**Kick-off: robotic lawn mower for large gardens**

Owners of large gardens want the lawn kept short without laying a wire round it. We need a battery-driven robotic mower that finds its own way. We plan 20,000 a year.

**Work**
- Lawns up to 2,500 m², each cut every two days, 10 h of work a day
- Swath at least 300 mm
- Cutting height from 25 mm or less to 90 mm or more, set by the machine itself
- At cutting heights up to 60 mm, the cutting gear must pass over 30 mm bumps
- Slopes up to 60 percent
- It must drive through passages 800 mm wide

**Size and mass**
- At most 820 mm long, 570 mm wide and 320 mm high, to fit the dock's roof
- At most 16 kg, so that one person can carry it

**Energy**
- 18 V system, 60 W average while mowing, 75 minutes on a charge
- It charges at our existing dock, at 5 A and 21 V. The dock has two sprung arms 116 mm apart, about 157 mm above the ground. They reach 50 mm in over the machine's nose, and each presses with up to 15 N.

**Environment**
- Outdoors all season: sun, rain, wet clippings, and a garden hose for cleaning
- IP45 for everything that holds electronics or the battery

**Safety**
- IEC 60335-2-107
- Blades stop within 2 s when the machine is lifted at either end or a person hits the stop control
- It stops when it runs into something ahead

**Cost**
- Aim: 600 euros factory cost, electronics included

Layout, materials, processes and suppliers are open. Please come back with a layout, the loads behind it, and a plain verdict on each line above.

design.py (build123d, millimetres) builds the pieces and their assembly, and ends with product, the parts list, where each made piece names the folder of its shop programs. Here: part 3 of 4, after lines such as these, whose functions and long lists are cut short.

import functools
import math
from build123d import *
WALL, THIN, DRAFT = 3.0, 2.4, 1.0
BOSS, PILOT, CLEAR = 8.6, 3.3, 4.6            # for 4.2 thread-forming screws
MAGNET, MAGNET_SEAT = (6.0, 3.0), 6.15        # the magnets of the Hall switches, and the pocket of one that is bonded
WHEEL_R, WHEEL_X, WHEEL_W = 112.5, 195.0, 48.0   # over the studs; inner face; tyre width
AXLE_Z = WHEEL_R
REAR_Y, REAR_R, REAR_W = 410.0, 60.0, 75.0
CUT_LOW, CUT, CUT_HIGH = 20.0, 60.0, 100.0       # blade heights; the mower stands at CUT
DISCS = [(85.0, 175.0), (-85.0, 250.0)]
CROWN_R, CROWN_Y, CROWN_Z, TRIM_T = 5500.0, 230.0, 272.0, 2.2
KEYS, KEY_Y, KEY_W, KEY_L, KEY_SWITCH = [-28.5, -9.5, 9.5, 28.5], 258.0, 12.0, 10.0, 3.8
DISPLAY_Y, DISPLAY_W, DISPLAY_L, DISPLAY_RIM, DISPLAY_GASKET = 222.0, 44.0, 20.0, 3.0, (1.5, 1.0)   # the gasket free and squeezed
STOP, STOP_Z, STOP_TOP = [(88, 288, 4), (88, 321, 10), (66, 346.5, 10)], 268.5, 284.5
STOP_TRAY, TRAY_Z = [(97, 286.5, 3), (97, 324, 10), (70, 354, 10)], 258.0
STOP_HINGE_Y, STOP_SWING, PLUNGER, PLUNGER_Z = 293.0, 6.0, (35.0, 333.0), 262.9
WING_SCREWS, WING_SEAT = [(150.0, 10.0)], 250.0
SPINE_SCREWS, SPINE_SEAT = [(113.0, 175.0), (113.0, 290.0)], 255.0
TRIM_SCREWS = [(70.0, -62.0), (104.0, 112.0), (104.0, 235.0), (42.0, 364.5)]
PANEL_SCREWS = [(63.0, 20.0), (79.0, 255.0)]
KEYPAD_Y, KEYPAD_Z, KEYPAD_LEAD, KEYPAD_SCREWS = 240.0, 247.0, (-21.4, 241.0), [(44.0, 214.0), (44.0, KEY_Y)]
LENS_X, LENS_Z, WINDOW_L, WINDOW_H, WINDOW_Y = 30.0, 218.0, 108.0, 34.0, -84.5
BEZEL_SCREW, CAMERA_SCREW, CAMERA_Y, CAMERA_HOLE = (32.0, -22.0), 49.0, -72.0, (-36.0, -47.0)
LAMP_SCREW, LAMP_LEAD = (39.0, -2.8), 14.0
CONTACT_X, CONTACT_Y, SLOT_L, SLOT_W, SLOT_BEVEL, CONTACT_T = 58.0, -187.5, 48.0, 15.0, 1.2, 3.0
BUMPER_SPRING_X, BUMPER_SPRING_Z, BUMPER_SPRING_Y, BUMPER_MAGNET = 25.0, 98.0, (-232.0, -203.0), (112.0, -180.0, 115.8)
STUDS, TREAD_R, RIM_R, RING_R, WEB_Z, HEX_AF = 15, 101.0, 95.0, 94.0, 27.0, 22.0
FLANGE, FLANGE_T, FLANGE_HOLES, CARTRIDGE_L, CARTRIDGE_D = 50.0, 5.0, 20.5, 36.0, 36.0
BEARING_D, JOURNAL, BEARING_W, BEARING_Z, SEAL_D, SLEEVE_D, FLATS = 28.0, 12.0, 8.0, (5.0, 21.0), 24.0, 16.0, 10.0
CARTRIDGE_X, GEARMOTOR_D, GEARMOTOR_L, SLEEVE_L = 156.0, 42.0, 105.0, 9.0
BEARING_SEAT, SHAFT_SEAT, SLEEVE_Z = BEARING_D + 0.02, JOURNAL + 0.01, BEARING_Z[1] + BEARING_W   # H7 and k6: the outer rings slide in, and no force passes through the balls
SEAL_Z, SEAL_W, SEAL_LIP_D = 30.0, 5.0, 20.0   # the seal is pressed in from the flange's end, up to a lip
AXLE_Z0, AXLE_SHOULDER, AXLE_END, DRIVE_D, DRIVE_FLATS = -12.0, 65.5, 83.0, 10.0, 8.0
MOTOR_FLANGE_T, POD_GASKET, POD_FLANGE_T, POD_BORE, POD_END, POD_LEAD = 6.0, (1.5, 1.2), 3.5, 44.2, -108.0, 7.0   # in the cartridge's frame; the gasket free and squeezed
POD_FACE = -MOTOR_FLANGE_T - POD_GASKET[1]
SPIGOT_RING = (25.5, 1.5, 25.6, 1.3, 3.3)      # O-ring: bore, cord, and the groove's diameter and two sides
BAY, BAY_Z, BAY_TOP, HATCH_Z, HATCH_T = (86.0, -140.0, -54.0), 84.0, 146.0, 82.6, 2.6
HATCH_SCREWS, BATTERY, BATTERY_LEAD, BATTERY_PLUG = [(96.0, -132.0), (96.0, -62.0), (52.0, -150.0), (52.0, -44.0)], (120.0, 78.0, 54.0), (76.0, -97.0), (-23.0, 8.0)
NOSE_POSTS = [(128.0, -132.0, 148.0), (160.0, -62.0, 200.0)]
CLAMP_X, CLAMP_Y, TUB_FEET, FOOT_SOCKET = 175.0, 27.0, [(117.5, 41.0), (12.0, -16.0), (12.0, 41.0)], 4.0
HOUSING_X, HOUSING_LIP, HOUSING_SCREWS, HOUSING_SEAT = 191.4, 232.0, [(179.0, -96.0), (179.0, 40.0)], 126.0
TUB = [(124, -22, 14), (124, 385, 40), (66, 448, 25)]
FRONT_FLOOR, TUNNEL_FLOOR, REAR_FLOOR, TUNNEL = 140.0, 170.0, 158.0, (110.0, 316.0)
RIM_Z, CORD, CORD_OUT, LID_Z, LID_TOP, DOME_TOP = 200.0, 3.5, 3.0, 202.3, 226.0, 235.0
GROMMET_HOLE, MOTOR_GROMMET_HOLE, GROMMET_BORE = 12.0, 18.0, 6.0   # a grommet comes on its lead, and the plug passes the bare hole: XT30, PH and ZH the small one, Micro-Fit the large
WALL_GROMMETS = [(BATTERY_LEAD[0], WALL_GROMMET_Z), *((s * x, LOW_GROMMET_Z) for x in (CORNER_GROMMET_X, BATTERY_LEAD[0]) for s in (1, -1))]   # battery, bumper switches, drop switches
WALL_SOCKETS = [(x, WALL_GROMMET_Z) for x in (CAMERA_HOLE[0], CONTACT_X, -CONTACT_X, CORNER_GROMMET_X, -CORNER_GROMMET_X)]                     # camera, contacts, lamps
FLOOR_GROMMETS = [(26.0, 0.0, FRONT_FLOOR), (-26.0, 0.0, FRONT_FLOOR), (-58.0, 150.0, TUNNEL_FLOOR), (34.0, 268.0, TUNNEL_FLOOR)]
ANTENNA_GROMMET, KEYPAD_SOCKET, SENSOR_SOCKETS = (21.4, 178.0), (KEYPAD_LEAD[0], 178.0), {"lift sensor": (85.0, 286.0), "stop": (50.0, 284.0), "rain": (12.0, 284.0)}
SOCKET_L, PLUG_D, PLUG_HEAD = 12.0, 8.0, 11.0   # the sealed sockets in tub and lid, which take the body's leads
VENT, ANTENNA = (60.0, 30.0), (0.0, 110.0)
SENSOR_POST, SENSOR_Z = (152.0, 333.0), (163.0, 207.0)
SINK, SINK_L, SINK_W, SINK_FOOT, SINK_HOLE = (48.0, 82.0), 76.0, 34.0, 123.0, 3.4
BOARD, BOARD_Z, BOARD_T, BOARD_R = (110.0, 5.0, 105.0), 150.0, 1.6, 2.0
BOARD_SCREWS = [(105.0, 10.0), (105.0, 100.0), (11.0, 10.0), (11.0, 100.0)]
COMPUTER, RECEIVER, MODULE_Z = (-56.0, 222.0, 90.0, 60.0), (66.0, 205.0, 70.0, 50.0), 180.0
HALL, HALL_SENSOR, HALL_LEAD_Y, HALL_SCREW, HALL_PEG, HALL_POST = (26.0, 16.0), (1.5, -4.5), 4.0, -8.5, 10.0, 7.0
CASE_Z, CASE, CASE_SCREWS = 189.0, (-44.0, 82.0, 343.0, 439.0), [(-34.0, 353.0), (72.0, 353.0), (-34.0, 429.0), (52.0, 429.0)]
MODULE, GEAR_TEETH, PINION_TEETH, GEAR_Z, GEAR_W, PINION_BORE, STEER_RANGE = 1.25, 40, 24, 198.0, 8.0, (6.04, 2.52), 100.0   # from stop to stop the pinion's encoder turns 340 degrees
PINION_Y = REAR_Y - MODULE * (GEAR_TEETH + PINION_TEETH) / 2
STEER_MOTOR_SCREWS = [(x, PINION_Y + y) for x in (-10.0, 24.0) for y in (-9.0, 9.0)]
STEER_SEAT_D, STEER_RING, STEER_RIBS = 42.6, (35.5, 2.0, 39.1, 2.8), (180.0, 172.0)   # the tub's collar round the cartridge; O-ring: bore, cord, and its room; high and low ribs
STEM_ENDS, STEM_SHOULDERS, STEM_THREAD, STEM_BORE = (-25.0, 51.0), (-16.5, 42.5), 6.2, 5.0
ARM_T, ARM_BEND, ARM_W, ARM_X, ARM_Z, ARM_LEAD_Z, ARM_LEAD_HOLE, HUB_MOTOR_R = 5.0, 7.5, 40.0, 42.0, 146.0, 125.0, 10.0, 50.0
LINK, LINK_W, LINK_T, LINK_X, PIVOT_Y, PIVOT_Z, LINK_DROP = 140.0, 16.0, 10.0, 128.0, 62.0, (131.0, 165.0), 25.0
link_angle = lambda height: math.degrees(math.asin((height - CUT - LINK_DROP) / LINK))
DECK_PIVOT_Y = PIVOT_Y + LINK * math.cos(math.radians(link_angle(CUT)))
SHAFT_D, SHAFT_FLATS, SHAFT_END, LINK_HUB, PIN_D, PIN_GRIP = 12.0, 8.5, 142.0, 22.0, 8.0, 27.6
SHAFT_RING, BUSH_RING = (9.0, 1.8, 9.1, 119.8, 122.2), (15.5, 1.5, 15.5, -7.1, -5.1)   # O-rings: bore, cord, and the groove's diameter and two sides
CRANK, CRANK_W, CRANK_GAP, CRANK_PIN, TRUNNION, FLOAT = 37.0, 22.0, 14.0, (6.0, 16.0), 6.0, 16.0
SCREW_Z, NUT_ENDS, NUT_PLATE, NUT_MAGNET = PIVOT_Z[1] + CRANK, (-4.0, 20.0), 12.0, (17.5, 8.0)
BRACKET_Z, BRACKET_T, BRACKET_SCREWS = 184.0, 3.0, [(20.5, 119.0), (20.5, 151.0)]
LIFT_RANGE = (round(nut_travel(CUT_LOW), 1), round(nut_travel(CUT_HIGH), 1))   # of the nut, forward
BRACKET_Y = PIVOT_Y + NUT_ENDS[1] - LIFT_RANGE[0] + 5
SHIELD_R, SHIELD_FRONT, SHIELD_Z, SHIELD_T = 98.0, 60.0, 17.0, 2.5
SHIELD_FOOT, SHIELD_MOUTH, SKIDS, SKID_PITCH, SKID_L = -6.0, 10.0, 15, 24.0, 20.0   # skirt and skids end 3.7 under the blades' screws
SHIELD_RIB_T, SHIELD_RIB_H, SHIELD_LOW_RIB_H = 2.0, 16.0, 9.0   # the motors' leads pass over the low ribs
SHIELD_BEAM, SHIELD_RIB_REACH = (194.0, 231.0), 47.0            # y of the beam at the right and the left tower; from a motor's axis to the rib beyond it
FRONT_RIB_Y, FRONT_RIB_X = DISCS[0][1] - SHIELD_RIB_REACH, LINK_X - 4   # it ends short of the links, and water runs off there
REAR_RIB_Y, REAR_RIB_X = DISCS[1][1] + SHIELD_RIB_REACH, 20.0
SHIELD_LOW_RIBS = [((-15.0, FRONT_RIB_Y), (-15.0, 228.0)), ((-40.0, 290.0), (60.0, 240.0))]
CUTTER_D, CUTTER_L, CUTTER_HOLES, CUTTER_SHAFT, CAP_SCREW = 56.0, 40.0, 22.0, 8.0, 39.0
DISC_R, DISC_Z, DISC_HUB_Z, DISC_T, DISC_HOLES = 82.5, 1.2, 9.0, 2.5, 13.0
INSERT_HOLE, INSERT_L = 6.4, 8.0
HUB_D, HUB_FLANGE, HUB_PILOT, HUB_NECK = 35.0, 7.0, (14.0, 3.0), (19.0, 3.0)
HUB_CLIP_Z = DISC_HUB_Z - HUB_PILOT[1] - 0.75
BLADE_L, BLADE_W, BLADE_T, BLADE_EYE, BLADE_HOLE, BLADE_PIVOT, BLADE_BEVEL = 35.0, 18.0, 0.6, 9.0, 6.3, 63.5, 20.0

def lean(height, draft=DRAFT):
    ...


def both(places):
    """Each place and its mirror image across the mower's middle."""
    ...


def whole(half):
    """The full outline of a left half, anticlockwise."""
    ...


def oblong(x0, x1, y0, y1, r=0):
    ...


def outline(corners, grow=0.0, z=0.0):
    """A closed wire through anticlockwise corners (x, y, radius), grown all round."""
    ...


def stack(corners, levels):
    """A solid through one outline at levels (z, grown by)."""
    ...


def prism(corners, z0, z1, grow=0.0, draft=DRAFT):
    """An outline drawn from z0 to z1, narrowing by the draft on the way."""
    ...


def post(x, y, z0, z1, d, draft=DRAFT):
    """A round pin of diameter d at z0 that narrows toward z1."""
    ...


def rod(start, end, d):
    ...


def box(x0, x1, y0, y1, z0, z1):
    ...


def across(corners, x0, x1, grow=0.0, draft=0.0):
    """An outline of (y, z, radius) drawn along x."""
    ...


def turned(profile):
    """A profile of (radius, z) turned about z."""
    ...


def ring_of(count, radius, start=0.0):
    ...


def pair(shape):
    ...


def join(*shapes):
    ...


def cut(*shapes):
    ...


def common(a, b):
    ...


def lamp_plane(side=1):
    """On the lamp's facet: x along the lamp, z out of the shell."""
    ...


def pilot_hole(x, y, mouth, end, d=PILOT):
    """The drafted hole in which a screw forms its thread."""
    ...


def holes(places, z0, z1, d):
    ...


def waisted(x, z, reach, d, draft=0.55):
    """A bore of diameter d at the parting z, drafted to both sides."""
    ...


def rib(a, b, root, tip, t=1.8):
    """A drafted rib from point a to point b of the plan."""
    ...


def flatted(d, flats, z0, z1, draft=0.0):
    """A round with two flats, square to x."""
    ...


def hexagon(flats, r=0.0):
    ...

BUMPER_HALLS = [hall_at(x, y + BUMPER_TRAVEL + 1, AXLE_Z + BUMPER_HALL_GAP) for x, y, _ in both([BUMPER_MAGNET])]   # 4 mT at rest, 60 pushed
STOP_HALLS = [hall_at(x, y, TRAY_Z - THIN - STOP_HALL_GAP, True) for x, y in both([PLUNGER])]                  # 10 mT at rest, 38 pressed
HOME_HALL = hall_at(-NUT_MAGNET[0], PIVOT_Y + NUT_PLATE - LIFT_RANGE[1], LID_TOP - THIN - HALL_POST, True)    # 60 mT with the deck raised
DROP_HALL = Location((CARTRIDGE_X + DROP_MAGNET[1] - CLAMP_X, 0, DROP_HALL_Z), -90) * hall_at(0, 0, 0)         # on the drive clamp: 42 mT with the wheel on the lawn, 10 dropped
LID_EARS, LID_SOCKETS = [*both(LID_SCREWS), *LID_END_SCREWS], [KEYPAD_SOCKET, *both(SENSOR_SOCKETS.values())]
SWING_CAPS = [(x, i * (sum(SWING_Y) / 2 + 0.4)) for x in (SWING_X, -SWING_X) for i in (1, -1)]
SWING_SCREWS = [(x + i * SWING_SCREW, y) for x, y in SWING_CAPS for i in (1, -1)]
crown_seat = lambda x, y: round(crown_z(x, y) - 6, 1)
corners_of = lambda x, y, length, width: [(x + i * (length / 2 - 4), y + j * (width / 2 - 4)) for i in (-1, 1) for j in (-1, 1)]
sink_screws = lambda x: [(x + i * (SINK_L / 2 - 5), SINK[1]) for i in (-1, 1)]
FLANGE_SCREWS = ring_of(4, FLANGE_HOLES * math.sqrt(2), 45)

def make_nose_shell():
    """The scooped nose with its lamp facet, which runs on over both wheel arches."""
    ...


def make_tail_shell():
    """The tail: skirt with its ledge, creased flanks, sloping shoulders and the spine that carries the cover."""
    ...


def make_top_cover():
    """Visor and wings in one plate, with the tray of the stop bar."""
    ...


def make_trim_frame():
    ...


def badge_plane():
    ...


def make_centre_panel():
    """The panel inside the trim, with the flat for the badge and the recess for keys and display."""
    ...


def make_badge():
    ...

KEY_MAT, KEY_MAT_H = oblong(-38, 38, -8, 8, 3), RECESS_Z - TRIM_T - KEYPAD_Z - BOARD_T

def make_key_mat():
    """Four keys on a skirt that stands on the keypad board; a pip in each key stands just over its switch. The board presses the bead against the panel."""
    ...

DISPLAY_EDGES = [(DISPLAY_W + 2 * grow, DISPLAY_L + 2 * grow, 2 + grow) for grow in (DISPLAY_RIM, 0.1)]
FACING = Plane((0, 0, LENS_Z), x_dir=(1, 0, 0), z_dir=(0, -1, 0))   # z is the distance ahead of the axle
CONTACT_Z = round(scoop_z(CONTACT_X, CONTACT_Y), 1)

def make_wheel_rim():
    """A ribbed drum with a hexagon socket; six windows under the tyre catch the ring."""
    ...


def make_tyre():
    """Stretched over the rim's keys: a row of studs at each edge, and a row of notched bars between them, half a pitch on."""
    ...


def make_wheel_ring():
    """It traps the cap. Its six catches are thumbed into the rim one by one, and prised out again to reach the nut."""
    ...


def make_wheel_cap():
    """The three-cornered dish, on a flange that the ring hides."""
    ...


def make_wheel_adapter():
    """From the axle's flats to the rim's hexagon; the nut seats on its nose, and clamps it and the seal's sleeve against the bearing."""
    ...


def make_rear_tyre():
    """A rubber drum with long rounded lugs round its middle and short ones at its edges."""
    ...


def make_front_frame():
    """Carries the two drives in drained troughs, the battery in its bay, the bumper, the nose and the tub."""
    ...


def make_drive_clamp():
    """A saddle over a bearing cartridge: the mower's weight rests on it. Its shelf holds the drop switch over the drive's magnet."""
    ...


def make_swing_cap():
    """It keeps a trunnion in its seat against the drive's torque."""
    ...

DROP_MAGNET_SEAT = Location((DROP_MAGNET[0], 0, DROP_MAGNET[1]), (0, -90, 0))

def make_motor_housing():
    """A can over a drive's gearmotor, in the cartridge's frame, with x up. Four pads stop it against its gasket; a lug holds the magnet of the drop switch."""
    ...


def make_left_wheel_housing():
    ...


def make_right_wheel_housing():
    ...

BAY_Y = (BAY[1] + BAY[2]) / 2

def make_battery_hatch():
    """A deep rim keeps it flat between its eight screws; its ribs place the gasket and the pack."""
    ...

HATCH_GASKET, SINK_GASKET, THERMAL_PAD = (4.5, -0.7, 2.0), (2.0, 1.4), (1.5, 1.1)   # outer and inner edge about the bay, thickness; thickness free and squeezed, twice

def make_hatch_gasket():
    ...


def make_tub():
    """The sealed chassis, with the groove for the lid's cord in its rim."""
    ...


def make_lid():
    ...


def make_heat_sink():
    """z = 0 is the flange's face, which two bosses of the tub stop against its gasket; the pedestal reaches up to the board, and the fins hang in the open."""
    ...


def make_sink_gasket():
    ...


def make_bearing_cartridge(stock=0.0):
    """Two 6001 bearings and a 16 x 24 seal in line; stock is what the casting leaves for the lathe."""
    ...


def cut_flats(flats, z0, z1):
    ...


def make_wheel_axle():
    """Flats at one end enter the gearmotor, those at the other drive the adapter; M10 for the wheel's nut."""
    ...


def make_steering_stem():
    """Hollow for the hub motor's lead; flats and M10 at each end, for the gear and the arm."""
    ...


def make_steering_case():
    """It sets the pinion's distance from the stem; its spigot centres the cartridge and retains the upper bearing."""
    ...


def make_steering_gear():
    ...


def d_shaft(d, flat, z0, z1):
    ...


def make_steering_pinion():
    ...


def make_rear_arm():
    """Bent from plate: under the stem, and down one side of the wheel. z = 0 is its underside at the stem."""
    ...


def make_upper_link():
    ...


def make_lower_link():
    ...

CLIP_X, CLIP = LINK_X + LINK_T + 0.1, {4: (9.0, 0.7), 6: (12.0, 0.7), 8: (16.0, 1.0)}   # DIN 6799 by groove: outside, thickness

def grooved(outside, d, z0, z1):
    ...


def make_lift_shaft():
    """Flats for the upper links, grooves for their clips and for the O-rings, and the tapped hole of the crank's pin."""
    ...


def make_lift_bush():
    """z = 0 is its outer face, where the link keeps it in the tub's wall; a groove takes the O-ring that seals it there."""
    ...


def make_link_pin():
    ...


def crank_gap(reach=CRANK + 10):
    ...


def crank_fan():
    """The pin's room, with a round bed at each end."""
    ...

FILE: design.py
def make_lift_crank():
    """Forked round the nut; z runs along the shaft and y up the arm. The shaft's pin lies in a fan, which lets the deck float upward."""
    half = CRANK_W / 2
    with BuildPart() as crank:
        arm = whole([(10.5, 0, 0), (8.2, CRANK + 5, 2)])
        join(prism(arm, 0, half, 0, 0.6), prism(arm, 0, -half, 0, 0.6))
        cut(crank_gap())
        cut(prism(oblong(-TRUNNION / 2 - 0.1, TRUNNION / 2 + 0.1, CRANK - 4, CRANK + 12, TRUNNION / 2), -half - 1, half + 1, 0, 0))
        join(post(0, 0, 0, half, LINK_HUB), post(0, 0, 0, -half, LINK_HUB))
        cut(*waisted(0, 0, half + 1, SHAFT_D + 0.1, DRAFT))
        for room in crank_fan():
            cut(room)
    return crank.part


NUT_FOOT = BRACKET_Z + BRACKET_T + 0.2 - SCREW_Z
NUT_MAGNET_SEAT = Location((NUT_MAGNET[0], NUT_MAGNET[1] - MAGNET[1], NUT_PLATE), (-90, 0, 0))


def make_lift_nut(tapped=True):
    """Tr8 x 2 along z; its trunnions lie in the crank's slots, and its feet ride on the bracket's arms."""
    (front, rear), face = NUT_ENDS, NUT_PLATE
    with BuildPart() as nut:
        join(post(0, 0, face, front, 13, 0.6), post(0, 0, face, rear, 13, 0.6), common(rod((-CRANK_W / 2, 0, 0), (CRANK_W / 2, 0, 0), TRUNNION), box(-20, 20, -2.3, 2.3, -5, 5)))
        join(prism(whole([(13, -7.5, 1), (13, NUT_FOOT, 1), (22.5, NUT_FOOT, 1), (22.5, 4, 1), (12.5, 4, 1), (12.5, -3.4, 1)]), face, face + 4))
        join(NUT_MAGNET_SEAT * post(0, 0, -2, MAGNET[1] - 0.5, 9.2, 0))
        join(*(prism(oblong(x - 4.2, x + 4.2, NUT_FOOT + 0.1, NUT_FOOT + 3.1), face + 3, rear, 0, 0.6) for x in (17.7, -17.7)))
        cut(*([post(0, 0, front - 1, rear + 1, 8, 0)] if tapped else waisted(0, face, rear - front, 6)))
        cut(NUT_MAGNET_SEAT * post(0, 0, 0, MAGNET[1], MAGNET[0], 0))
    return nut.part


LIFT_MOTOR_SCREWS, BRACKET_HOLE, BRACKET_ARMS, BRACKET_TAB = [(8.5, 0), (-8.5, 0)], 8.6, (PIVOT_Y - 4, 17.5, 28.0), (14.0, 11.0)   # arms: tip, inner and outer x; tab: half width, rise over the screw


def make_lift_bracket():
    """A plate whose middle is bent up for the motor; the arms beside it guide the nut."""
    tip, inner, outer = BRACKET_ARMS
    root, top, face = BRACKET_Y + 2 * BRACKET_T, SCREW_Z + BRACKET_TAB[1], BRACKET_Y + BRACKET_T
    with BuildPart() as bracket:
        join(prism(whole([(BRACKET_TAB[0], root, 0), (BRACKET_TAB[0], root + 4, 1.5), (inner, root + 4, 1.5), (inner, tip, 2), (outer, tip, 2), (outer, BRACKET_SCREWS[-1][1] + 9, 4)]), BRACKET_Z, BRACKET_Z + BRACKET_T, 0, 0))
        bend = [(root + 1, BRACKET_Z, 0), (root + 1, BRACKET_Z + BRACKET_T, 0), (face, BRACKET_Z + BRACKET_T, BRACKET_T), (face, top, 0), (BRACKET_Y, top, 0), (BRACKET_Y, BRACKET_Z, 2 * BRACKET_T)]
        join(common(across(bend, -BRACKET_TAB[0], BRACKET_TAB[0]), Plane.XZ * prism(oblong(-BRACKET_TAB[0], BRACKET_TAB[0], 150, top, 3), -150, 0, 0, 0)))
        holes(both(BRACKET_SCREWS), BRACKET_Z - 1, BRACKET_Z + BRACKET_T + 1, CLEAR)
        cut(rod((0, 90, SCREW_Z), (0, 110, SCREW_Z), BRACKET_HOLE), *(rod((x, 90, SCREW_Z), (x, 110, SCREW_Z), 3.2) for x, _ in LIFT_MOTOR_SCREWS))
    return bracket.part


def shield_outline():
    """Round both discs, with their common tangent at the rear."""
    (x0, y0), (x1, y1) = DISCS
    slope, r = math.atan2(y1 - y0, x0 - x1), SHIELD_R
    return [(x1 - r, SHIELD_FRONT, 12), (x0 + r, SHIELD_FRONT, 12), (x0 + r, y0 + r * math.tan(math.pi / 4 - slope / 2), r), (x1 - r, y1 + r * math.tan(math.pi / 4 + slope / 2), r)]


DECK_PIVOT_Z = [z - LINK_DROP - CUT for z in PIVOT_Z]
TOWER_X = (LINK_X + LINK_T + 0.3, LINK_X + PIN_GRIP - 0.5, LINK_X + PIN_GRIP - 0.25)   # inner face, outer face, the pins' heads


def deck_tower(grow=0.0):
    """The hollow post on the shield that the links are pinned to."""
    plan = oblong(TOWER_X[0] - 0.2, TOWER_X[1] + 0.2, DECK_PIVOT_Y - 13, DECK_PIVOT_Y + 13, 4)
    return prism(plan, SHIELD_Z + 1 + grow, DECK_PIVOT_Z[1] + 10 + grow, grow, 0.6)


def shield_mouth(grow=0.0):
    return across([(0, SHIELD_FOOT - 4, 0), (SHIELD_FRONT + 48, SHIELD_FOOT - 4, 0), (SHIELD_FRONT + 22, SHIELD_MOUTH, 10), (0, SHIELD_MOUTH, 0)], -200, 200, grow)


def skid(x):
    """A tooth of the comb in the shield's mouth: its ramp lifts the deck over a bump before the blades meet it."""
    rows = [(SHIELD_Z + 1, 1.3, 1.4, SKID_L + 0.3), (SHIELD_MOUTH + 0.5, 1.22, 1.4, SKID_L + 0.2), (SHIELD_FOOT, 1.05, SKID_L - 3, SKID_L)]   # z, half its thickness, front and rear
    return Solid.make_loft([outline(oblong(x - half, x + half, SHIELD_FRONT + front, SHIELD_FRONT + rear), 0, z) for z, half, front, rear in rows], ruled=True)


def shield_ribs():
    """A beam runs unbroken from tower to tower, between the motors; a rib through each tower and one beyond each motor keep the discs level."""
    x, over = (TOWER_X[0] + TOWER_X[1]) / 2, 2 * SHIELD_RIB_T
    beam = ((-x, SHIELD_BEAM[0]), (x, SHIELD_BEAM[1]))
    sides = [((x, FRONT_RIB_Y), (x, SHIELD_BEAM[1] + over)), ((-x, FRONT_RIB_Y), (-x, REAR_RIB_Y + over))]
    return [beam, *sides, ((-FRONT_RIB_X, FRONT_RIB_Y), (FRONT_RIB_X, FRONT_RIB_Y)), ((-x, REAR_RIB_Y), (REAR_RIB_X, REAR_RIB_Y))]


cutter_screws = lambda x, y: [(x + i, y + j) for i, j in ring_of(4, CUTTER_HOLES, 45)]
cap_screws = lambda x, y: [(x, y + CAP_SCREW), (x, y - CAP_SCREW)]


def make_deck_shield():
    """z = 0 is the plane of the blades. In front, where the grass comes in, a comb takes the skirt's place."""
    top = SHIELD_Z + SHIELD_T
    with BuildPart() as shield:
        join(stack(shield_outline(), [(SHIELD_FOOT, 0), (top - 2, -0.5), (top, -2.5)]), *pair(deck_tower()))
        for ribs, height in ((shield_ribs(), SHIELD_RIB_H), (SHIELD_LOW_RIBS, SHIELD_LOW_RIB_H)):
            join(*(rib(a, b, top - 1, top + height, SHIELD_RIB_T) for a, b in ribs))
        cut(stack(shield_outline(), [(SHIELD_FOOT - 1, -SHIELD_T), (SHIELD_Z - 1, -SHIELD_T - 0.5), (SHIELD_Z, -SHIELD_T - 1.5)]), *pair(deck_tower(-SHIELD_T)))
        cut(shield_mouth())
        join(*(skid((k - (SKIDS - 1) / 2) * SKID_PITCH) for k in range(SKIDS)))
        for z in DECK_PIVOT_Z:
            cut(*pair(rod((130, DECK_PIVOT_Y, z), (160, DECK_PIVOT_Y, z), PIN_D + 0.2)))
        for x, y in DISCS:
            holes([(x, y)], 10, top + 1, HUB_NECK[0] + 2)
            holes(cutter_screws(x, y) + cap_screws(x, y), 10, top + 1, 4.5)
    return shield.part


CAP_HEIGHT = CUTTER_L + 2


def cap_notches(grow=0.0):
    notch = across([(-4.5, -1, 0), (4.5, -1, 0), (3.5, 9, 3), (-3.5, 9, 3)], CUTTER_D / 2, CUTTER_D / 2 + 8, grow)
    return [Rot(0, 0, 60 * k) * notch for k in range(6)]


def make_motor_cap():
    """It sheds water from a cutter motor; air passes by the notches, and the lead leaves by one."""
    r, top = CUTTER_D / 2 + 3, CAP_HEIGHT
    with BuildPart() as cap:
        join(turned([(r, 0), (r + THIN, 0), (r + THIN - 0.7, top - 1), (r - 1.5, top + THIN), (0, top + THIN), (0, top), (r - 2.5, top), (r - 0.7, top - 2)]))
        join(*(post(0, y, 0, 13, BOSS + 0.3) for y in (CAP_SCREW, -CAP_SCREW)), *(prism(oblong(-1.2, 1.2, y - 2.6, y + 2.6), 0, 12) for y in (r + 3, -r - 3)))
        cut(*(pilot_hole(x, y, 14, -1) for x, y in cap_screws(0, 0)))
        cut(*cap_notches())
    return cap.part


HUB_PROFILE = [(HUB_PILOT[0] / 2 - 0.5, -HUB_PILOT[1]), (HUB_PILOT[0] / 2, 0.5 - HUB_PILOT[1]), (HUB_PILOT[0] / 2, 0), (HUB_D / 2, 0), (HUB_D / 2, HUB_FLANGE), (HUB_NECK[0] / 2, HUB_FLANGE), (HUB_NECK[0] / 2, HUB_FLANGE + HUB_NECK[1])]


def make_disc_hub():
    """z = 0 is the disc's seat. A set screw bears on the shaft's flat; the neck in the shield's hole is the labyrinth."""
    with BuildPart() as hub:
        join(turned([(CUTTER_SHAFT / 2, -HUB_PILOT[1]), *HUB_PROFILE, (CUTTER_SHAFT / 2, HUB_FLANGE + HUB_NECK[1])]))
        holes(ring_of(3, DISC_HOLES, 60), -1, HUB_FLANGE + 1, 4)
        cut(rod((0, 0, HUB_FLANGE / 2), (HUB_D, 0, HUB_FLANGE / 2), 4))
    return hub.part


def make_cutting_disc():
    """Dished, so that the hub's screws lie above the blades; an insert takes each blade's screw."""
    seat = DISC_HUB_Z - DISC_T
    with BuildPart() as disc:
        join(turned([(HUB_PILOT[0] / 2 + 0.05, seat), (24, seat), (52, DISC_Z), (DISC_R, DISC_Z), (DISC_R - 0.1, DISC_Z + 5), (DISC_R - 2.1, DISC_Z + 5), (DISC_R - 2.2, DISC_Z + DISC_T), (52.3, DISC_Z + DISC_T), (24.3, DISC_HUB_Z), (HUB_PILOT[0] / 2 + 0.05, DISC_HUB_Z)]))
        join(*(post(x, y, DISC_Z + 1, DISC_Z + INSERT_L, 2 * INSERT_HOLE) for x, y in ring_of(3, BLADE_PIVOT)))
        holes(ring_of(3, BLADE_PIVOT), 0, DISC_Z + INSERT_L + 1, INSERT_HOLE)
        holes(ring_of(3, DISC_HOLES, 60), 0, DISC_HUB_Z + 1, 4.4)
    return disc.part


def make_blade():
    """Both long edges are bevelled, so that it cuts either way round."""
    land = BLADE_T / math.tan(math.radians(BLADE_BEVEL))
    with BuildPart() as blade:
        with BuildSketch(Plane.YZ.offset(-BLADE_EYE)):
            Polygon((-BLADE_W / 2, 0), (BLADE_W / 2, 0), (BLADE_W / 2 - land, BLADE_T), (land - BLADE_W / 2, BLADE_T), align=None)
        extrude(amount=BLADE_L)
        holes([(0, 0)], -1, 1, BLADE_HOLE)
    return blade.part


# ================================================================ Boards, bare

def board(length, width, drills):
    with BuildPart() as laminate:
        with BuildSketch():
            RectangleRounded(length, width, BOARD_R)
            for x, y, d in drills:
                with Locations((x, y)):
                    Circle(d / 2, mode=Mode.SUBTRACT)
        extrude(amount=BOARD_T)
    return laminate.part


BOARD_Y = (BOARD[1] + BOARD[2]) / 2
MAIN_BOARD = (2 * BOARD[0], BOARD[2] - BOARD[1], [(x, y - BOARD_Y, 3.2) for x, y in both(BOARD_SCREWS)])
KEYPAD_BOARD = (100.0, 62.0, [(x, y - KEYPAD_Y, 3.2) for x, y in both(KEYPAD_SCREWS)])
LAMP_BOARD = (88.0, 10.0, [(x, 0, 3.2) for x, _ in both([LAMP_SCREW])])
HALL_BOARD = (*HALL, [(HALL_SCREW, 0, 3.2), (HALL_PEG, 0, 2.5)])


def make_main_board():
    return board(*MAIN_BOARD)


def make_keypad_board():
    return board(*KEYPAD_BOARD)


def make_lamp_board():
    return board(*LAMP_BOARD)


def make_hall_board():
    return board(*HALL_BOARD)


# ================================================================ Springs and bought parts: but for window, lenses and rain pins

STOP_SPRING = dict(wire=0.9, outer=14.0, active_coils=5, free_length=32.0, fitted_length=round(STOP_TOP - 2.2 - TRAY_Z, 1))
BUMPER_SPRING = dict(wire=0.9, outer=9.0, active_coils=11, free_length=35.0, fitted_length=BUMPER_SPRING_Y[1] - BUMPER_SPRING_Y[0])


def make_tube(bore, outside, length):
    with BuildPart() as tube:
        with BuildSketch():
            Circle(outside / 2)
            if bore:
                Circle(bore / 2, mode=Mode.SUBTRACT)
        extrude(amount=length)
    return tube.part


def make_stop_spring():
    return make_tube(STOP_SPRING["outer"] - 2 * STOP_SPRING["wire"], STOP_SPRING["outer"], STOP_SPRING["fitted_length"])


def make_bumper_spring():
    return make_tube(BUMPER_SPRING["outer"] - 2 * BUMPER_SPRING["wire"], BUMPER_SPRING["outer"], BUMPER_SPRING["fitted_length"])


def make_turned(profile):
    with BuildPart() as part:
        join(turned(profile))
    return part.part


def make_screw(d, length, tapping=False, washer=0.0):
    """A pan head with a cross recess; a tapping screw has a point."""
    head, high = (1.9 * d, 0.83 * d) if tapping else {3: (5.6, 2.4), 4: (8.0, 3.1)}[d]
    point = [(0.1 * d, -length), (d / 2, 0.8 * d - length)] if tapping else [(0.39 * d, -length), (d / 2, 0.12 * d - length)]
    seat = [(washer / 2, 0), (washer / 2, 1), (head / 2, 1)] if washer else [(head / 2, 0)]
    with BuildPart() as screw:
        join(turned([(0, -length), *point, (d / 2, 0), *seat, (head / 2, 0.5 * high), (0.31 * head, high), (0, high)]))
        cut(box(-0.5 * d, 0.5 * d, -0.1 * d, 0.1 * d, 0.4 * high, high), box(-0.1 * d, 0.1 * d, -0.5 * d, 0.5 * d, 0.4 * high, high))
    return screw.part


def make_set_screw():
    with BuildPart() as screw:
        join(turned([(0, 0), (2, 0), (2, -11.5), (1.55, -12), (0, -12)]))
        cut(prism(hexagon(2), 0, -2.5, 0, 0))
    return screw.part


def make_blade_screw():
    """Its shoulder seats on the insert, and leaves the blade free to swing."""
    with BuildPart() as screw:
        join(turned([(0, 2.3), (3.5, 2.3), (5, 1), (5, 0.03), (3, 0.03), (3, -DISC_Z), (2, -DISC_Z), (2, -DISC_Z - 6), (0, -DISC_Z - 6)]))
        cut(box(-2, 2, -0.4, 0.4, 0.3, 3), box(-0.4, 0.4, -2, 2, 0.3, 3))
    return screw.part


def make_blade_insert():
    """As set with heat, from above: its knurl has sunk into the hole's wall. The screw's shoulder seats on its end, and its flange takes the pull."""
    r = INSERT_HOLE / 2 + 0.02
    return make_turned([(2, 0), (r, 0), (r, INSERT_L), (4.3, INSERT_L), (4.3, INSERT_L + 0.8), (2, INSERT_L + 0.8)])


def make_crank_pin():
    """ISO 2342: the plain half stands on z = 0, and a straight driver takes it out again."""
    r, half = CRANK_PIN[0] / 2, CRANK_PIN[1] / 2
    with BuildPart() as pin:
        join(turned([(0, -half), (r - 0.6, -half), (r, 0.6 - half), (r, half - 0.3), (r - 0.3, half), (0, half)]))
        cut(box(-r, r, -0.5, 0.5, half - 1.8, half))
    return pin.part


def make_nut(d, flats, height, collar=0.0):
    with BuildPart() as nut:
        join(prism(hexagon(flats), 0, height, 0, 0))
        if collar:
            join(post(0, 0, height, height + collar, flats - 1, 20))
        holes([(0, 0)], -1, height + collar + 1, d)
    return nut.part


def make_clip(groove):
    """DIN 6799, open toward +x."""
    outside, thickness = CLIP[groove]
    with BuildPart() as clip:
        add(make_tube(groove, outside, thickness))
        cut(prism([(0, -0.41 * groove, 0), (0.3 * groove, -0.41 * groove, 0), (outside / 2, -0.5 * groove, 0), (outside / 2, 0.5 * groove, 0), (0.3 * groove, 0.41 * groove, 0), (0, 0.41 * groove, 0)], -1, 2, 0, 0))
    return clip.part


def make_grommet(bore, hole, wall, membrane=0.0):
    """In a wall from z = 0; the small lip is pushed through, and the hole squeezes its waist. A membrane is pierced by its lead and seals on it."""
    r = hole / 2 + 0.3
    inside = [(bore / 2, membrane), (0, membrane), (0, 0), (bore / 2, 0)] if membrane else []
    return make_turned([(bore / 2, -2), (r + 0.7, -2), (r + 1.7, 0), (r, 0), (r, wall), (r + 0.7, wall), (r - 0.8, wall + 2), (bore / 2, wall + 2), *inside])


def make_socket(wall):
    """In a wall from z = 0, like a grommet; a flat keys its plug."""
    r = GROMMET_HOLE / 2 + 0.3
    with BuildPart() as socket:
        join(turned([(0, -2), (r + 0.7, -2), (r + 1.7, 0), (r, 0), (r, wall), (r + 0.7, wall), (r - 0.8, wall + 2), (r - 0.8, SOCKET_L), (0, SOCKET_L)]))
        cut(d_shaft(PLUG_D, PLUG_D / 2 - 0.8, -3, SOCKET_L - 4))
    return socket.part


def make_bearing_ring(seat, play):
    """Inner or outer ring of a 6001; the row of balls is a ridge on the one, in the groove of the other"""
    track = [(8.55, 0), (8.55, 2), (11, 3), (11, BEARING_W - 3), (8.55, BEARING_W - 2), (8.55, BEARING_W)]
    return make_turned([(seat / 2, 0), *((r + play, z) for r, z in track), (seat / 2, BEARING_W)])


def make_plug():
    with BuildPart() as plug:
        join(d_shaft(PLUG_D + 0.1, PLUG_D / 2 - 0.8, -2, SOCKET_L - 4.5), turned([(0, -2), (PLUG_HEAD / 2, -2), (PLUG_HEAD / 2, 1 - PLUG_HEAD), (PLUG_HEAD / 2 - 1, -PLUG_HEAD), (0, -PLUG_HEAD)]))
    return plug.part


VENT_GASKET = (1.0, 0.8)   # free and squeezed


def make_vent():
    """Its skirt snaps under the lid; the membrane lies under its cap."""
    r, seat = GROMMET_HOLE / 2, VENT_GASKET[1]
    return make_turned([(0, 2), (r - 0.9, 2), (r - 0.9, -6), (r - 0.3, -6), (r + 0.4, -THIN - 0.4), (r + 0.4, -THIN), (r, -THIN), (r, seat), (8.5, seat), (8.5, 4), (7, 5.5), (0, 5.5)])


def make_o_ring(bore, cord):
    with BuildPart() as ring:
        Torus((bore + cord) / 2, cord / 2)
    return ring.part


def make_lid_cord():
    path = outline(whole(TUB), CORD_OUT, (RIM_Z + LID_Z) / 2)
    with BuildPart() as cord:
        add(Solid.sweep(Face(Wire.make_circle(CORD / 2, Plane(path @ 0, z_dir=path % 0))), path))
    return cord.part


def make_block(length, width, height, r=3.0):
    with BuildPart() as block:
        with BuildSketch():
            RectangleRounded(length, width, r)
        extrude(amount=height)
    return block.part


def make_battery():
    """With the plug of its lead, which is pulled as soon as the hatch is off."""
    with BuildPart() as pack:
        join(make_block(*BATTERY, 6), box(BATTERY[0] / 2 - 3, BATTERY_LEAD[0] + 4, -35, BATTERY_PLUG[0], BATTERY_PLUG[1] - 4, BATTERY_PLUG[1] + 4))
    return pack.part


def make_drive_gearmotor():
    """A 42 mm brushless motor and planetary gear behind a square flange; its 28 mm spigot has a groove for an O-ring."""
    r = GEARMOTOR_D / 2
    with BuildPart() as motor:
        join(turned([(0, -GEARMOTOR_L), (r - 1, -GEARMOTOR_L), (r, 1 - GEARMOTOR_L), (r, -56), (r - 1, -56), (r - 1, -54), (r, -54), (r, -MOTOR_FLANGE_T), (BEARING_D / 2 - 0.04, -MOTOR_FLANGE_T),
                     *grooved(BEARING_D - 0.08, *SPIGOT_RING[2:]), (BEARING_D / 2 - 0.04, 4.3), (BEARING_D / 2 - 0.5, 4.8), (11, 4.8), (11, -18), (0, -18)]))
        join(prism(oblong(-FLANGE / 2, FLANGE / 2, -FLANGE / 2, FLANGE / 2, 6), -MOTOR_FLANGE_T, 0, 0, 0).cut(post(0, 0, -7, 1, 23, 0)))
        holes(FLANGE_SCREWS, -7, 1, 4.5)
    return motor.part


def make_drive_output():
    with BuildPart() as output:
        join(post(0, 0, -17.9, 0.5, 21.9, 0))
        cut(flatted(DRIVE_D + 0.1, DRIVE_FLATS + 0.15, AXLE_Z0 - 2, 1))
    return output.part


def make_steering_gearmotor():
    """z = 0 is its mounting face, at the output."""
    with BuildPart() as motor:
        join(prism(oblong(-15, 30, -13, 13, 3), -24, 0, 0, 0), rod((30, 0, -12.5), (64, 0, -12.5), 24), post(0, 0, 0, 2.5, 10, 0))
        holes([(0, 0)], -12, 3, 6.06)
        holes([(x, y - PINION_Y) for x, y in STEER_MOTOR_SCREWS], -8, 1, 3)
    return motor.part


def make_steering_output():
    """A flat drives the pinion, and a groove takes its clip."""
    seat = GEAR_Z - CASE_Z
    with BuildPart() as shaft:
        join(post(0, 0, -11.9, seat, 6, 0), d_shaft(6, 2.5, seat, seat + GEAR_W + 2.5))
        cut(Pos(0, 0, seat + GEAR_W + 0.1) * make_tube(4, 7, 0.8))
    return shaft.part


HUB_AXLE_END = ARM_X + ARM_T + 7


def make_hub_motor_stator():
    """Axle and stator: flats and M10 for the arm."""
    with BuildPart() as stator:
        join(turned([(0, -30), (8, -30), (8, -22), (42, -22), (42, 22), (8, 22), (8, ARM_X), (JOURNAL / 2, ARM_X), (JOURNAL / 2, ARM_X + ARM_T - 0.5), (5, ARM_X + ARM_T - 0.5), (5, HUB_AXLE_END), (0, HUB_AXLE_END)]))
        cut_flats(FLATS, ARM_X, HUB_AXLE_END + 1)
    return stator.part


def make_hub_motor_rotor():
    half = REAR_W / 2 - 0.5
    return make_turned([(0, -half), (HUB_MOTOR_R, -half), (HUB_MOTOR_R, half), (18, half), (17, half + 3), (8.05, half + 3), (8.05, 22.1), (42.5, 22.1), (42.5, -22.1), (8.05, -22.1), (8.05, -30.1), (0, -30.1)])


def make_lift_gearmotor():
    """z = 0 is its mounting face."""
    with BuildPart() as motor:
        join(turned([(0, -8), (4.03, -8), (4.03, 0), (12.5, 0), (12.5, -24), (12.2, -24), (12.2, -55), (11, -55), (11, -63), (0, -63)]))
        holes(LIFT_MOTOR_SCREWS, -7, 1, 3)
    return motor.part


SCREW_CLIPS = (PIVOT_Y + NUT_ENDS[0] - LIFT_RANGE[1] - CLIP[6][1], PIVOT_Y + NUT_ENDS[1] - LIFT_RANGE[0])   # the clips that end the nut's travel


def make_lead_screw():
    face = BRACKET_Y + BRACKET_T
    grooves = [point for y in SCREW_CLIPS[::-1] for z in [face - y - CLIP[6][1]] for point in ((4, z), (3, z), (3, z + 0.75), (4, z + 0.75))]
    return make_turned([(0, -7.9), (4, -7.9), *grooves, (4, face - SCREW_CLIPS[0] + 2), (0, face - SCREW_CLIPS[0] + 2)])


def make_cutter_motor():
    """z = 0 is its mounting face."""
    r = CUTTER_D / 2
    with BuildPart() as motor:
        join(turned([(0, 34), (16.5, 34), (16.5, 11), (4.03, 11), (4.03, 0), (r, 0), (r, CUTTER_L - 5), (r - 3, CUTTER_L - 2), (13, CUTTER_L - 2), (12, CUTTER_L), (0, CUTTER_L)]))
        holes(cutter_screws(0, 0), -1, 9, 4)
    return motor.part

def make_cutter_shaft():
    """The rotor, and its shaft with a flat for the hub's set screw and a groove for its clip."""
    groove = HUB_CLIP_Z - SHIELD_Z - SHIELD_T - 0.05
    end = groove - 1.5
    with BuildPart() as shaft:
        join(post(0, 0, end, 12, CUTTER_SHAFT - 0.03, 0), post(0, 0, 11.1, 33.9, 32, 0))
        cut(box(CUTTER_SHAFT / 2 - 0.5, 8, -8, 8, end, -0.5), Pos(0, 0, groove) * make_tube(6, 9, 0.8))
    return shaft.part


def make_lift_sensor():
    """A sprung post in a bellows: M4 below, a thread-forming stud above."""
    high = SENSOR_Z[1] - SENSOR_Z[0]
    folds = [(r, 12 + 2.5 * k) for k, r in enumerate([10, 7] * 5)]
    return make_turned([(0, 8), (2, 8), (2, 0), (8.5, 0), (8.5, 10), *folds, (9, 37), (9, high - 1), (8, high), (2.1, high), (2.1, high + 6), (0.5, high + 9), (0, high + 9)])


def make_module(length, width, height, fins=0):
    """A bought board with its shield can or finned sink."""
    with BuildPart() as module:
        add(board(length, width, [(x, y, 3.2) for x, y in corners_of(0, 0, length, width)]))
        join(box(9 - length / 2, length / 2 - 9, 4 - width / 2, width / 2 - 4, BOARD_T, 7 if fins else height))
        for k in range(fins):
            x = (k / (fins - 1) - 0.5) * (length - 20)
            join(box(x - 0.8, x + 0.8, 4 - width / 2, width / 2 - 4, 7, height))
    return module.part


def make_antenna():
    with BuildPart() as antenna:
        add(board(94, 78, [(42, 0, 3.2), (-42, 0, 3.2)]))
        join(turned([(0, BOARD_T), (35, BOARD_T), (34, 10), (28, 14), (0, 14)]))
    return antenna.part


def make_camera():
    """z is the distance ahead of the axle."""
    face, front = -CAMERA_Y, -WINDOW_Y - 2.1
    with BuildPart() as camera:
        join(prism(oblong(-CAMERA_SCREW - 4, CAMERA_SCREW + 4, -10, 10, 3), face - BOARD_T, face, 0, 0), prism(oblong(-44, 44, -10, 10, 3), face - 11, face - BOARD_T, 0, 0))
        join(*(post(x, 0, face, front, d, 0) for x, d in ((LENS_X, 19), (-LENS_X, 19), (0, 6))))
        holes(both([(LENS_X, 0)]), front - 2, front, 16.1)
        holes(both([(CAMERA_SCREW, 0)]), face - 3, face, 3.2)
    return camera.part


def make_display():
    """Its cover glass stands in the panel's opening, and its shoulder carries the gasket."""
    with BuildPart() as display:
        join(make_block(*DISPLAY_EDGES[0][:2], KEY_MAT_H - DISPLAY_GASKET[1]), make_block(DISPLAY_W, DISPLAY_L, KEY_MAT_H + TRIM_T, 2))
    return display.part


WINDOW_TAPE = 0.6


def make_window_tape():
    """It seals the glass to the bezel, and lets the two grow unlike."""
    with BuildPart() as tape:
        with BuildSketch():
            SlotOverall(WINDOW_L, WINDOW_H)
            SlotOverall(WINDOW_L - 8, WINDOW_H - 8, mode=Mode.SUBTRACT)
        extrude(amount=WINDOW_TAPE)
    return tape.part


def make_camera_window():
    with BuildPart() as window:
        with BuildSketch():
            SlotOverall(WINDOW_L, WINDOW_H)
        extrude(amount=2)
    return window.part


def place(origin, z, x):
    return Location(Plane(origin, x_dir=x, z_dir=z))


def down(places, z):
    """Screws that are driven downward, with their heads on z."""
    return [Location((x, y, z)) for x, y in places]


def up(places, z):
    return [Location((x, y, z), (180, 0, 0)) for x, y in places]


# ================================================================ The mower

if __name__ == "__main__":
    X, Y, Z = Vector(1, 0, 0), Vector(0, 1, 0), Vector(0, 0, 1)
    SIDES, here, over = (1, -1), Location(), Rot(180, 0, 0)
    drives = [place((s * CARTRIDGE_X, 0, AXLE_Z), X * s, Z) for s in SIDES]
    wheels = [place((s * WHEEL_X, 0, AXLE_Z), X * s, Z) for s in SIDES]
    stem, tail_wheel = place((0, REAR_Y, CASE_Z), -Z, X), place((0, REAR_Y, REAR_R), X, Y)
    cartridges = [*drives, stem]
    pinion = Location((0, PINION_Y, CASE_Z), 180 / PINION_TEETH)
    along_link = Y.rotate(Axis.X, link_angle(CUT))
    links = [[place((s * LINK_X, PIVOT_Y, z), X * s, along_link) for s in SIDES] for z in PIVOT_Z]
    pins = [*(place((s * (LINK_X + LINK_T + 0.3), PIVOT_Y, PIVOT_Z[0]), X * s, Z) for s in SIDES), *(place((s * TOWER_X[2], DECK_PIVOT_Y, z + CUT), X * s, -Z) for z in DECK_PIVOT_Z for s in SIDES)]
    bushes = [place((s * (LINK_X - 0.3), PIVOT_Y, PIVOT_Z[1]), X * s, Z) for s in SIDES]
    lift_motor, nut = place((0, BRACKET_Y + BRACKET_T, SCREW_Z), -Y, X), place((0, PIVOT_Y, SCREW_Z), Y, -X)
    motor_z = CUT + SHIELD_Z + SHIELD_T
    discs = [Location((x, y, CUT), 180 * k) for k, (x, y) in enumerate(DISCS)]
    blades = [disc * Rot(0, 0, 120 * k) * Pos(BLADE_PIVOT, 0) for disc in discs for k in range(3)]
    lamps, facing = [Location(lamp_plane(s)) for s in SIDES], Location(FACING)
    contacts = [Pos(s * CONTACT_X, CONTACT_Y, CONTACT_Z) for s in SIDES]
    clamps = [Location((s * CLAMP_X, 0, AXLE_Z), 90 - 90 * s) for s in SIDES]
    halls = [*BUMPER_HALLS, *STOP_HALLS, HOME_HALL, *(at * DROP_HALL for at in clamps)]
    in_wall = lambda places: [place((x, TUB[0][1] + lean(RIM_Z - z), z), Y.rotate(Axis.X, DRAFT), X) for x, z in places]
    grommets = [*in_wall(WALL_GROMMETS), Pos(*BATTERY_LEAD, BAY_TOP - WALL)]
    motor_grommets = [*map(Pos, FLOOR_GROMMETS), *(at * Pos(POD_LEAD, 0, POD_END - WALL) for at in drives)]
    wall_sockets, lid_sockets = in_wall(WALL_SOCKETS), up(LID_SOCKETS, LID_TOP)
    magnets = [*down(both([PLUNGER]), PLUNGER_Z), *(Pos(x, y, top - MAGNET[1]) for x, y, top in both([BUMPER_MAGNET])), nut * NUT_MAGNET_SEAT, *(at * DROP_MAGNET_SEAT for at in drives)]
    sink_z = FRONT_FLOOR - SINK_GASKET[1]

    screw, small_screw, short_screw = make_screw(4.2, 13, True), make_screw(2.9, 9.5, True), make_screw(2.9, 8, True)
    m4_8, m3_8, thin_nut, washer, clip = make_screw(4, 8), make_screw(3, 8), make_nut(10, 16, 5), make_tube(10.5, 20, 2), make_clip(6)

    def copies(places, piece):
        return [at * piece for at in places]

    assembly = Compound(children=[
        here * make_tub(),  # Tub-1
        here * make_lid(),  # Lid-1
        here * make_lid_cord(),  # Lid cord-1
        *copies(down(LID_EARS, LID_Z + WALL), screw),  # Lid screw
        *copies(grommets, make_grommet(GROMMET_BORE, GROMMET_HOLE, WALL, 0.8)),  # Grommet
        *copies(motor_grommets, make_grommet(GROMMET_BORE, MOTOR_GROMMET_HOLE, WALL, 0.8)),  # Motor grommet
        Pos(*ANTENNA_GROMMET, LID_TOP - THIN) * make_grommet(GROMMET_BORE, GROMMET_HOLE, THIN, 0.8),  # Lid grommet-1
        *copies(wall_sockets, make_socket(WALL)),  # Wall socket
        *copies(lid_sockets, make_socket(THIN)),  # Lid socket
        *copies(wall_sockets + lid_sockets, make_plug()),  # Body plug
        stem * Pos(0, 0, FLANGE_T + STEER_RING[3] - STEER_RING[1] / 2 - 0.1) * make_o_ring(*STEER_RING[:2]),  # Steering O-ring-1
        Pos(*VENT, LID_TOP) * make_vent(),  # Vent-1
        Pos(*VENT, LID_TOP) * make_tube(GROMMET_HOLE, 17, VENT_GASKET[0]),  # Vent gasket-1
        *copies(down(both([SINK]), sink_z), make_heat_sink()),  # Heat sink
        *copies(down(both([SINK]), sink_z), make_sink_gasket()),  # Sink gasket
        *copies(up(sink_screws(SINK[0]) + sink_screws(-SINK[0]), sink_z - 3), small_screw),  # Sink screw
        *copies(down(both([SINK]), BOARD_Z - THERMAL_PAD[1]), make_block(48, 17, THERMAL_PAD[0])),  # Thermal pad
        Pos(0, BOARD_Y, BOARD_Z) * make_main_board(),  # Main board-1
        *copies(down(both(BOARD_SCREWS), BOARD_Z + BOARD_T), short_screw),  # Board screw
        Pos(*COMPUTER[:2], MODULE_Z) * make_module(*COMPUTER[2:], 20, 13),  # Vision computer-1
        Pos(*RECEIVER[:2], MODULE_Z) * make_module(*RECEIVER[2:], 8),  # RTK receiver-1
        *copies(down(corners_of(*COMPUTER) + corners_of(*RECEIVER), MODULE_Z + BOARD_T), short_screw),  # Module screw
        Pos(*ANTENNA, LID_TOP + 7) * make_antenna(),  # Satellite antenna-1
        *copies(down([(ANTENNA[0] + s * 42, ANTENNA[1]) for s in SIDES], LID_TOP + 7 + BOARD_T), short_screw),  # Antenna screw
        *copies(halls, make_hall_board()),  # Hall board
        *copies([at * Pos(HALL_SCREW, 0, BOARD_T) for at in halls], short_screw),  # Hall screw
        *copies(magnets, make_tube(0, *MAGNET)),  # Magnet
        here * make_front_frame(),  # Front frame-1
        *copies(up(both(TUB_FEET), AXLE_Z - WALL), screw),  # Tub screw
        here * make_left_wheel_housing(),  # Left wheel housing-1
        here * make_right_wheel_housing(),  # Right wheel housing-1
        *copies(down(both(HOUSING_SCREWS), HOUSING_SEAT + WALL + 0.03), screw),  # Housing screw
        Pos(0, BAY_Y, HATCH_Z) * make_battery(),  # Battery-1
        Pos(0, BAY_Y, HATCH_Z + BATTERY[2]) * make_block(100, 50, 9),  # Battery pad-1
        here * make_battery_hatch(),  # Battery hatch-1
        Pos(0, BAY_Y, HATCH_Z) * make_hatch_gasket(),  # Hatch gasket-1
        *copies(up(both(HATCH_SCREWS), HATCH_Z - HATCH_T), screw),  # Hatch screw
        *copies(drives, make_drive_gearmotor()),  # Drive gearmotor
        *copies(drives, make_drive_output()),  # Drive output
        *copies(cartridges, make_bearing_cartridge()),  # Bearing cartridge
        *copies([at * Pos(0, 0, z) for at in cartridges for z in BEARING_Z], make_bearing_ring(JOURNAL, 0)),  # Bearing inner ring
        *copies([at * Pos(0, 0, z) for at in cartridges for z in BEARING_Z], make_bearing_ring(BEARING_D, 0.05)),  # Bearing outer ring
        *copies([at * Pos(0, 0, SEAL_Z) for at in cartridges], make_turned([(SLEEVE_D / 2 - 0.4, 1.5), (9, 0), (SEAL_D / 2 + 0.1, 0), (SEAL_D / 2 + 0.1, SEAL_W), (9.5, SEAL_W)])),  # Shaft seal
        *copies([at * Pos(0, 0, sum(SPIGOT_RING[3:]) / 2) for at in drives], make_o_ring(*SPIGOT_RING[:2])),  # Spigot O-ring
        *copies(drives, make_motor_housing()),  # Motor housing
        *copies([at * Pos(0, 0, POD_FACE) for at in drives], make_tube(GEARMOTOR_D + 0.2, FLANGE, POD_GASKET[0])),  # Motor gasket
        *copies([at * spot for at in drives for spot in up(FLANGE_SCREWS, POD_FACE - POD_FLANGE_T)], make_screw(4, 16)),  # Gearmotor screw
        *copies(down(SWING_CAPS, AXLE_Z), make_swing_cap()),  # Swing cap
        *copies(down(SWING_SCREWS, AXLE_Z + 4), screw),  # Swing cap screw
        *copies(drives, make_wheel_axle()),  # Wheel axle
        *copies(clamps, make_drive_clamp()),  # Drive clamp
        *copies(down([(s * CLAMP_X, i * CLAMP_Y) for s in SIDES for i in SIDES], AXLE_Z + 4), screw),  # Clamp screw
        *copies([at * Pos(0, 0, SLEEVE_Z + SLEEVE_L) for at in drives], make_wheel_adapter()),  # Wheel adapter
        *copies(wheels, make_wheel_rim()),  # Wheel rim
        *copies(wheels, make_tyre()),  # Tyre
        *copies([at * Pos(0, 0, WEB_Z + WALL) for at in wheels], washer),  # Wheel washer
        *copies([at * Pos(0, 0, WEB_Z + WALL + 2) for at in wheels], make_nut(10, 16, 8.4, 3)),  # Wheel nut
        *copies(wheels, make_wheel_cap()),  # Wheel cap
        *copies(wheels, make_wheel_ring()),  # Wheel ring
        here * make_steering_case(),  # Steering case-1
        *copies(down(CASE_SCREWS, CASE_Z + WALL), screw),  # Case screw
        *copies(down([(x, REAR_Y + y) for x, y in FLANGE_SCREWS], CASE_Z + WALL), m4_8),  # Cartridge screw
        Pos(0, PINION_Y, CASE_Z) * make_steering_gearmotor(),  # Steering gearmotor-1
        pinion * make_steering_output(),  # Steering output-1
        *copies(down(STEER_MOTOR_SCREWS, CASE_Z + WALL), m3_8),  # Steering motor screw
        pinion * Pos(0, 0, GEAR_Z - CASE_Z) * make_steering_pinion(),  # Steering pinion-1
        pinion * Pos(0, 0, GEAR_Z - CASE_Z + GEAR_W + 0.15) * make_clip(4),  # Pinion clip-1
        Pos(0, REAR_Y, GEAR_Z) * make_steering_gear(),  # Steering gear-1
        stem * make_steering_stem(),  # Steering stem-1
        stem * Pos(0, 0, STEM_ENDS[1]) * over * make_turned([(1.9, -1), (4, -1), (4, 0), (STEM_BORE / 2 + 0.25, 0), (STEM_BORE / 2 + 0.25, 7), (STEM_BORE / 2 - 0.2, 8), (1.9, 8)]),  # Stem grommet-1
        *copies(down([(0, REAR_Y)], GEAR_Z + GEAR_W) + up([(0, REAR_Y)], ARM_Z), washer),  # Stem washer
        *copies(down([(0, REAR_Y)], GEAR_Z + GEAR_W + 2) + up([(0, REAR_Y)], ARM_Z - 2), thin_nut),  # Stem nut
        *copies([at * Pos(0, 0, SLEEVE_Z) for at in cartridges], make_turned([(JOURNAL / 2 + 0.025, 0), (SLEEVE_D / 2 - 0.6, 0), (SLEEVE_D / 2, 1.5), (SLEEVE_D / 2, SLEEVE_L), (JOURNAL / 2 + 0.025, SLEEVE_L)])),  # Seal sleeve
        Pos(0, REAR_Y, ARM_Z) * make_rear_arm(),  # Rear arm-1
        place((ARM_X + ARM_T, REAR_Y, ARM_LEAD_Z), -X, Z) * make_grommet(STEM_BORE, ARM_LEAD_HOLE, ARM_T),  # Arm grommet-1
        tail_wheel * make_hub_motor_stator(),  # Hub motor stator-1
        tail_wheel * make_hub_motor_rotor(),  # Hub motor rotor-1
        tail_wheel * make_rear_tyre(),  # Rear tyre-1
        tail_wheel * Pos(0, 0, ARM_X + ARM_T) * thin_nut,  # Hub motor nut-1
        *copies(bushes, make_lift_bush()),  # Lift bush
        *copies([at * Pos(0, 0, sum(BUSH_RING[3:]) / 2) for at in bushes], make_o_ring(*BUSH_RING[:2])),  # Bush O-ring
        *copies([place((s * sum(SHAFT_RING[3:]) / 2, PIVOT_Y, PIVOT_Z[1]), X, Z) for s in SIDES], make_o_ring(*SHAFT_RING[:2])),  # Shaft O-ring
        place((0, PIVOT_Y, PIVOT_Z[1]), X, along_link) * make_lift_shaft(),  # Lift shaft-1
        place((0, PIVOT_Y, PIVOT_Z[1]), X, Y) * make_lift_crank(),  # Lift crank-1
        Pos(0, PIVOT_Y, PIVOT_Z[1] + SHAFT_D / 2) * make_crank_pin(),  # Crank pin-1
        *copies(links[1], make_upper_link()),  # Upper link
        *copies(links[0], make_lower_link()),  # Lower link
        *copies([place((s * (CLIP_X + 0.05), PIVOT_Y, PIVOT_Z[1]), X * s, Z) for s in SIDES], make_clip(8)),  # Shaft clip
        *copies(pins, make_link_pin()),  # Link pin
        *copies([at * Pos(0, 0, -PIN_GRIP - 0.75) for at in pins], clip),  # Pin clip
        here * make_lift_bracket(),  # Lift bracket-1
        *copies(down(both(BRACKET_SCREWS), BRACKET_Z + BRACKET_T), screw),  # Bracket screw
        lift_motor * make_lift_gearmotor(),  # Lift gearmotor-1
        lift_motor * make_lead_screw(),  # Lead screw-1
        *copies([lift_motor * at for at in down(LIFT_MOTOR_SCREWS, BRACKET_T)], m3_8),  # Lift motor screw, thread lock
        *copies([place((0, y, SCREW_Z), Y, -Z) for y in SCREW_CLIPS], clip),  # Stop clip
        nut * make_lift_nut(),  # Lift nut-1
        Pos(0, 0, CUT) * make_deck_shield(),  # Deck shield-1
        *copies(down(DISCS, motor_z), make_cutter_motor()),  # Cutter motor
        *copies([at * Pos(0, 0, SHIELD_Z + SHIELD_T) for at in discs], make_cutter_shaft()),  # Cutter shaft
        *copies(up([at for disc in DISCS for at in cutter_screws(*disc)], CUT + SHIELD_Z), m4_8),  # Cutter motor screw, thread lock
        *copies([Location((x, y, motor_z), 180 * (x > 0)) for x, y in DISCS], make_motor_cap()),  # Motor cap
        *copies(up([at for disc in DISCS for at in cap_screws(*disc)], CUT + SHIELD_Z), screw),  # Motor cap screw
        *copies([at * Pos(0, 0, DISC_HUB_Z) for at in discs], make_disc_hub()),  # Disc hub
        *copies([at * place((15.5, 0, DISC_HUB_Z + HUB_FLANGE / 2), X, Z) for at in discs], make_set_screw()),  # Hub set screw
        *copies([at * Pos(0, 0, HUB_CLIP_Z) for at in discs], clip),  # Hub clip
        *copies(discs, make_cutting_disc()),  # Cutting disc
        *copies([at * spot for at in discs for spot in up(ring_of(3, DISC_HOLES, 60), DISC_HUB_Z - DISC_T)], m4_8),  # Disc screw
        *copies([at * Pos(0, 0, DISC_Z) for at in blades], make_blade_insert()),  # Blade insert
        *copies(blades, make_blade()),  # Blade
        *copies([at * over for at in blades], make_blade_screw()),  # Blade screw
        here * make_nose_shell(),  # Nose shell-1
        here * make_tail_shell(),  # Tail shell-1
        here * make_top_cover(),  # Top cover-1
        *copies([at for x, y, z in both(NOSE_POSTS) for at in up([(x, y)], z - 2.6)], screw),  # Nose screw
        *copies(up(both(WING_SCREWS), WING_SEAT - THIN) + up(both(SPINE_SCREWS), SPINE_SEAT - THIN), screw),  # Cover screw
        *copies(down(both([SENSOR_POST]), SENSOR_Z[0]), make_lift_sensor()),  # Lift sensor
        *copies(up(both([SENSOR_POST]), SENSOR_Z[0] - THIN), m4_8),  # Lift sensor screw
        here * make_trim_frame(),  # Trim frame-1
        here * make_centre_panel(),  # Centre panel-1
        *copies([at for x, y in both(TRIM_SCREWS + PANEL_SCREWS) for at in up([(x, y)], crown_seat(x, y) - 2)], short_screw),  # Trim screw
        Location(badge_plane()) * make_badge(),  # Badge-1
        Pos(0, KEYPAD_Y, KEYPAD_Z) * make_keypad_board(),  # Keypad board-1
        Pos(0, KEY_Y, KEYPAD_Z + BOARD_T) * make_key_mat(),  # Key mat-1
        Pos(0, DISPLAY_Y, KEYPAD_Z + BOARD_T) * make_display(),  # Display-1
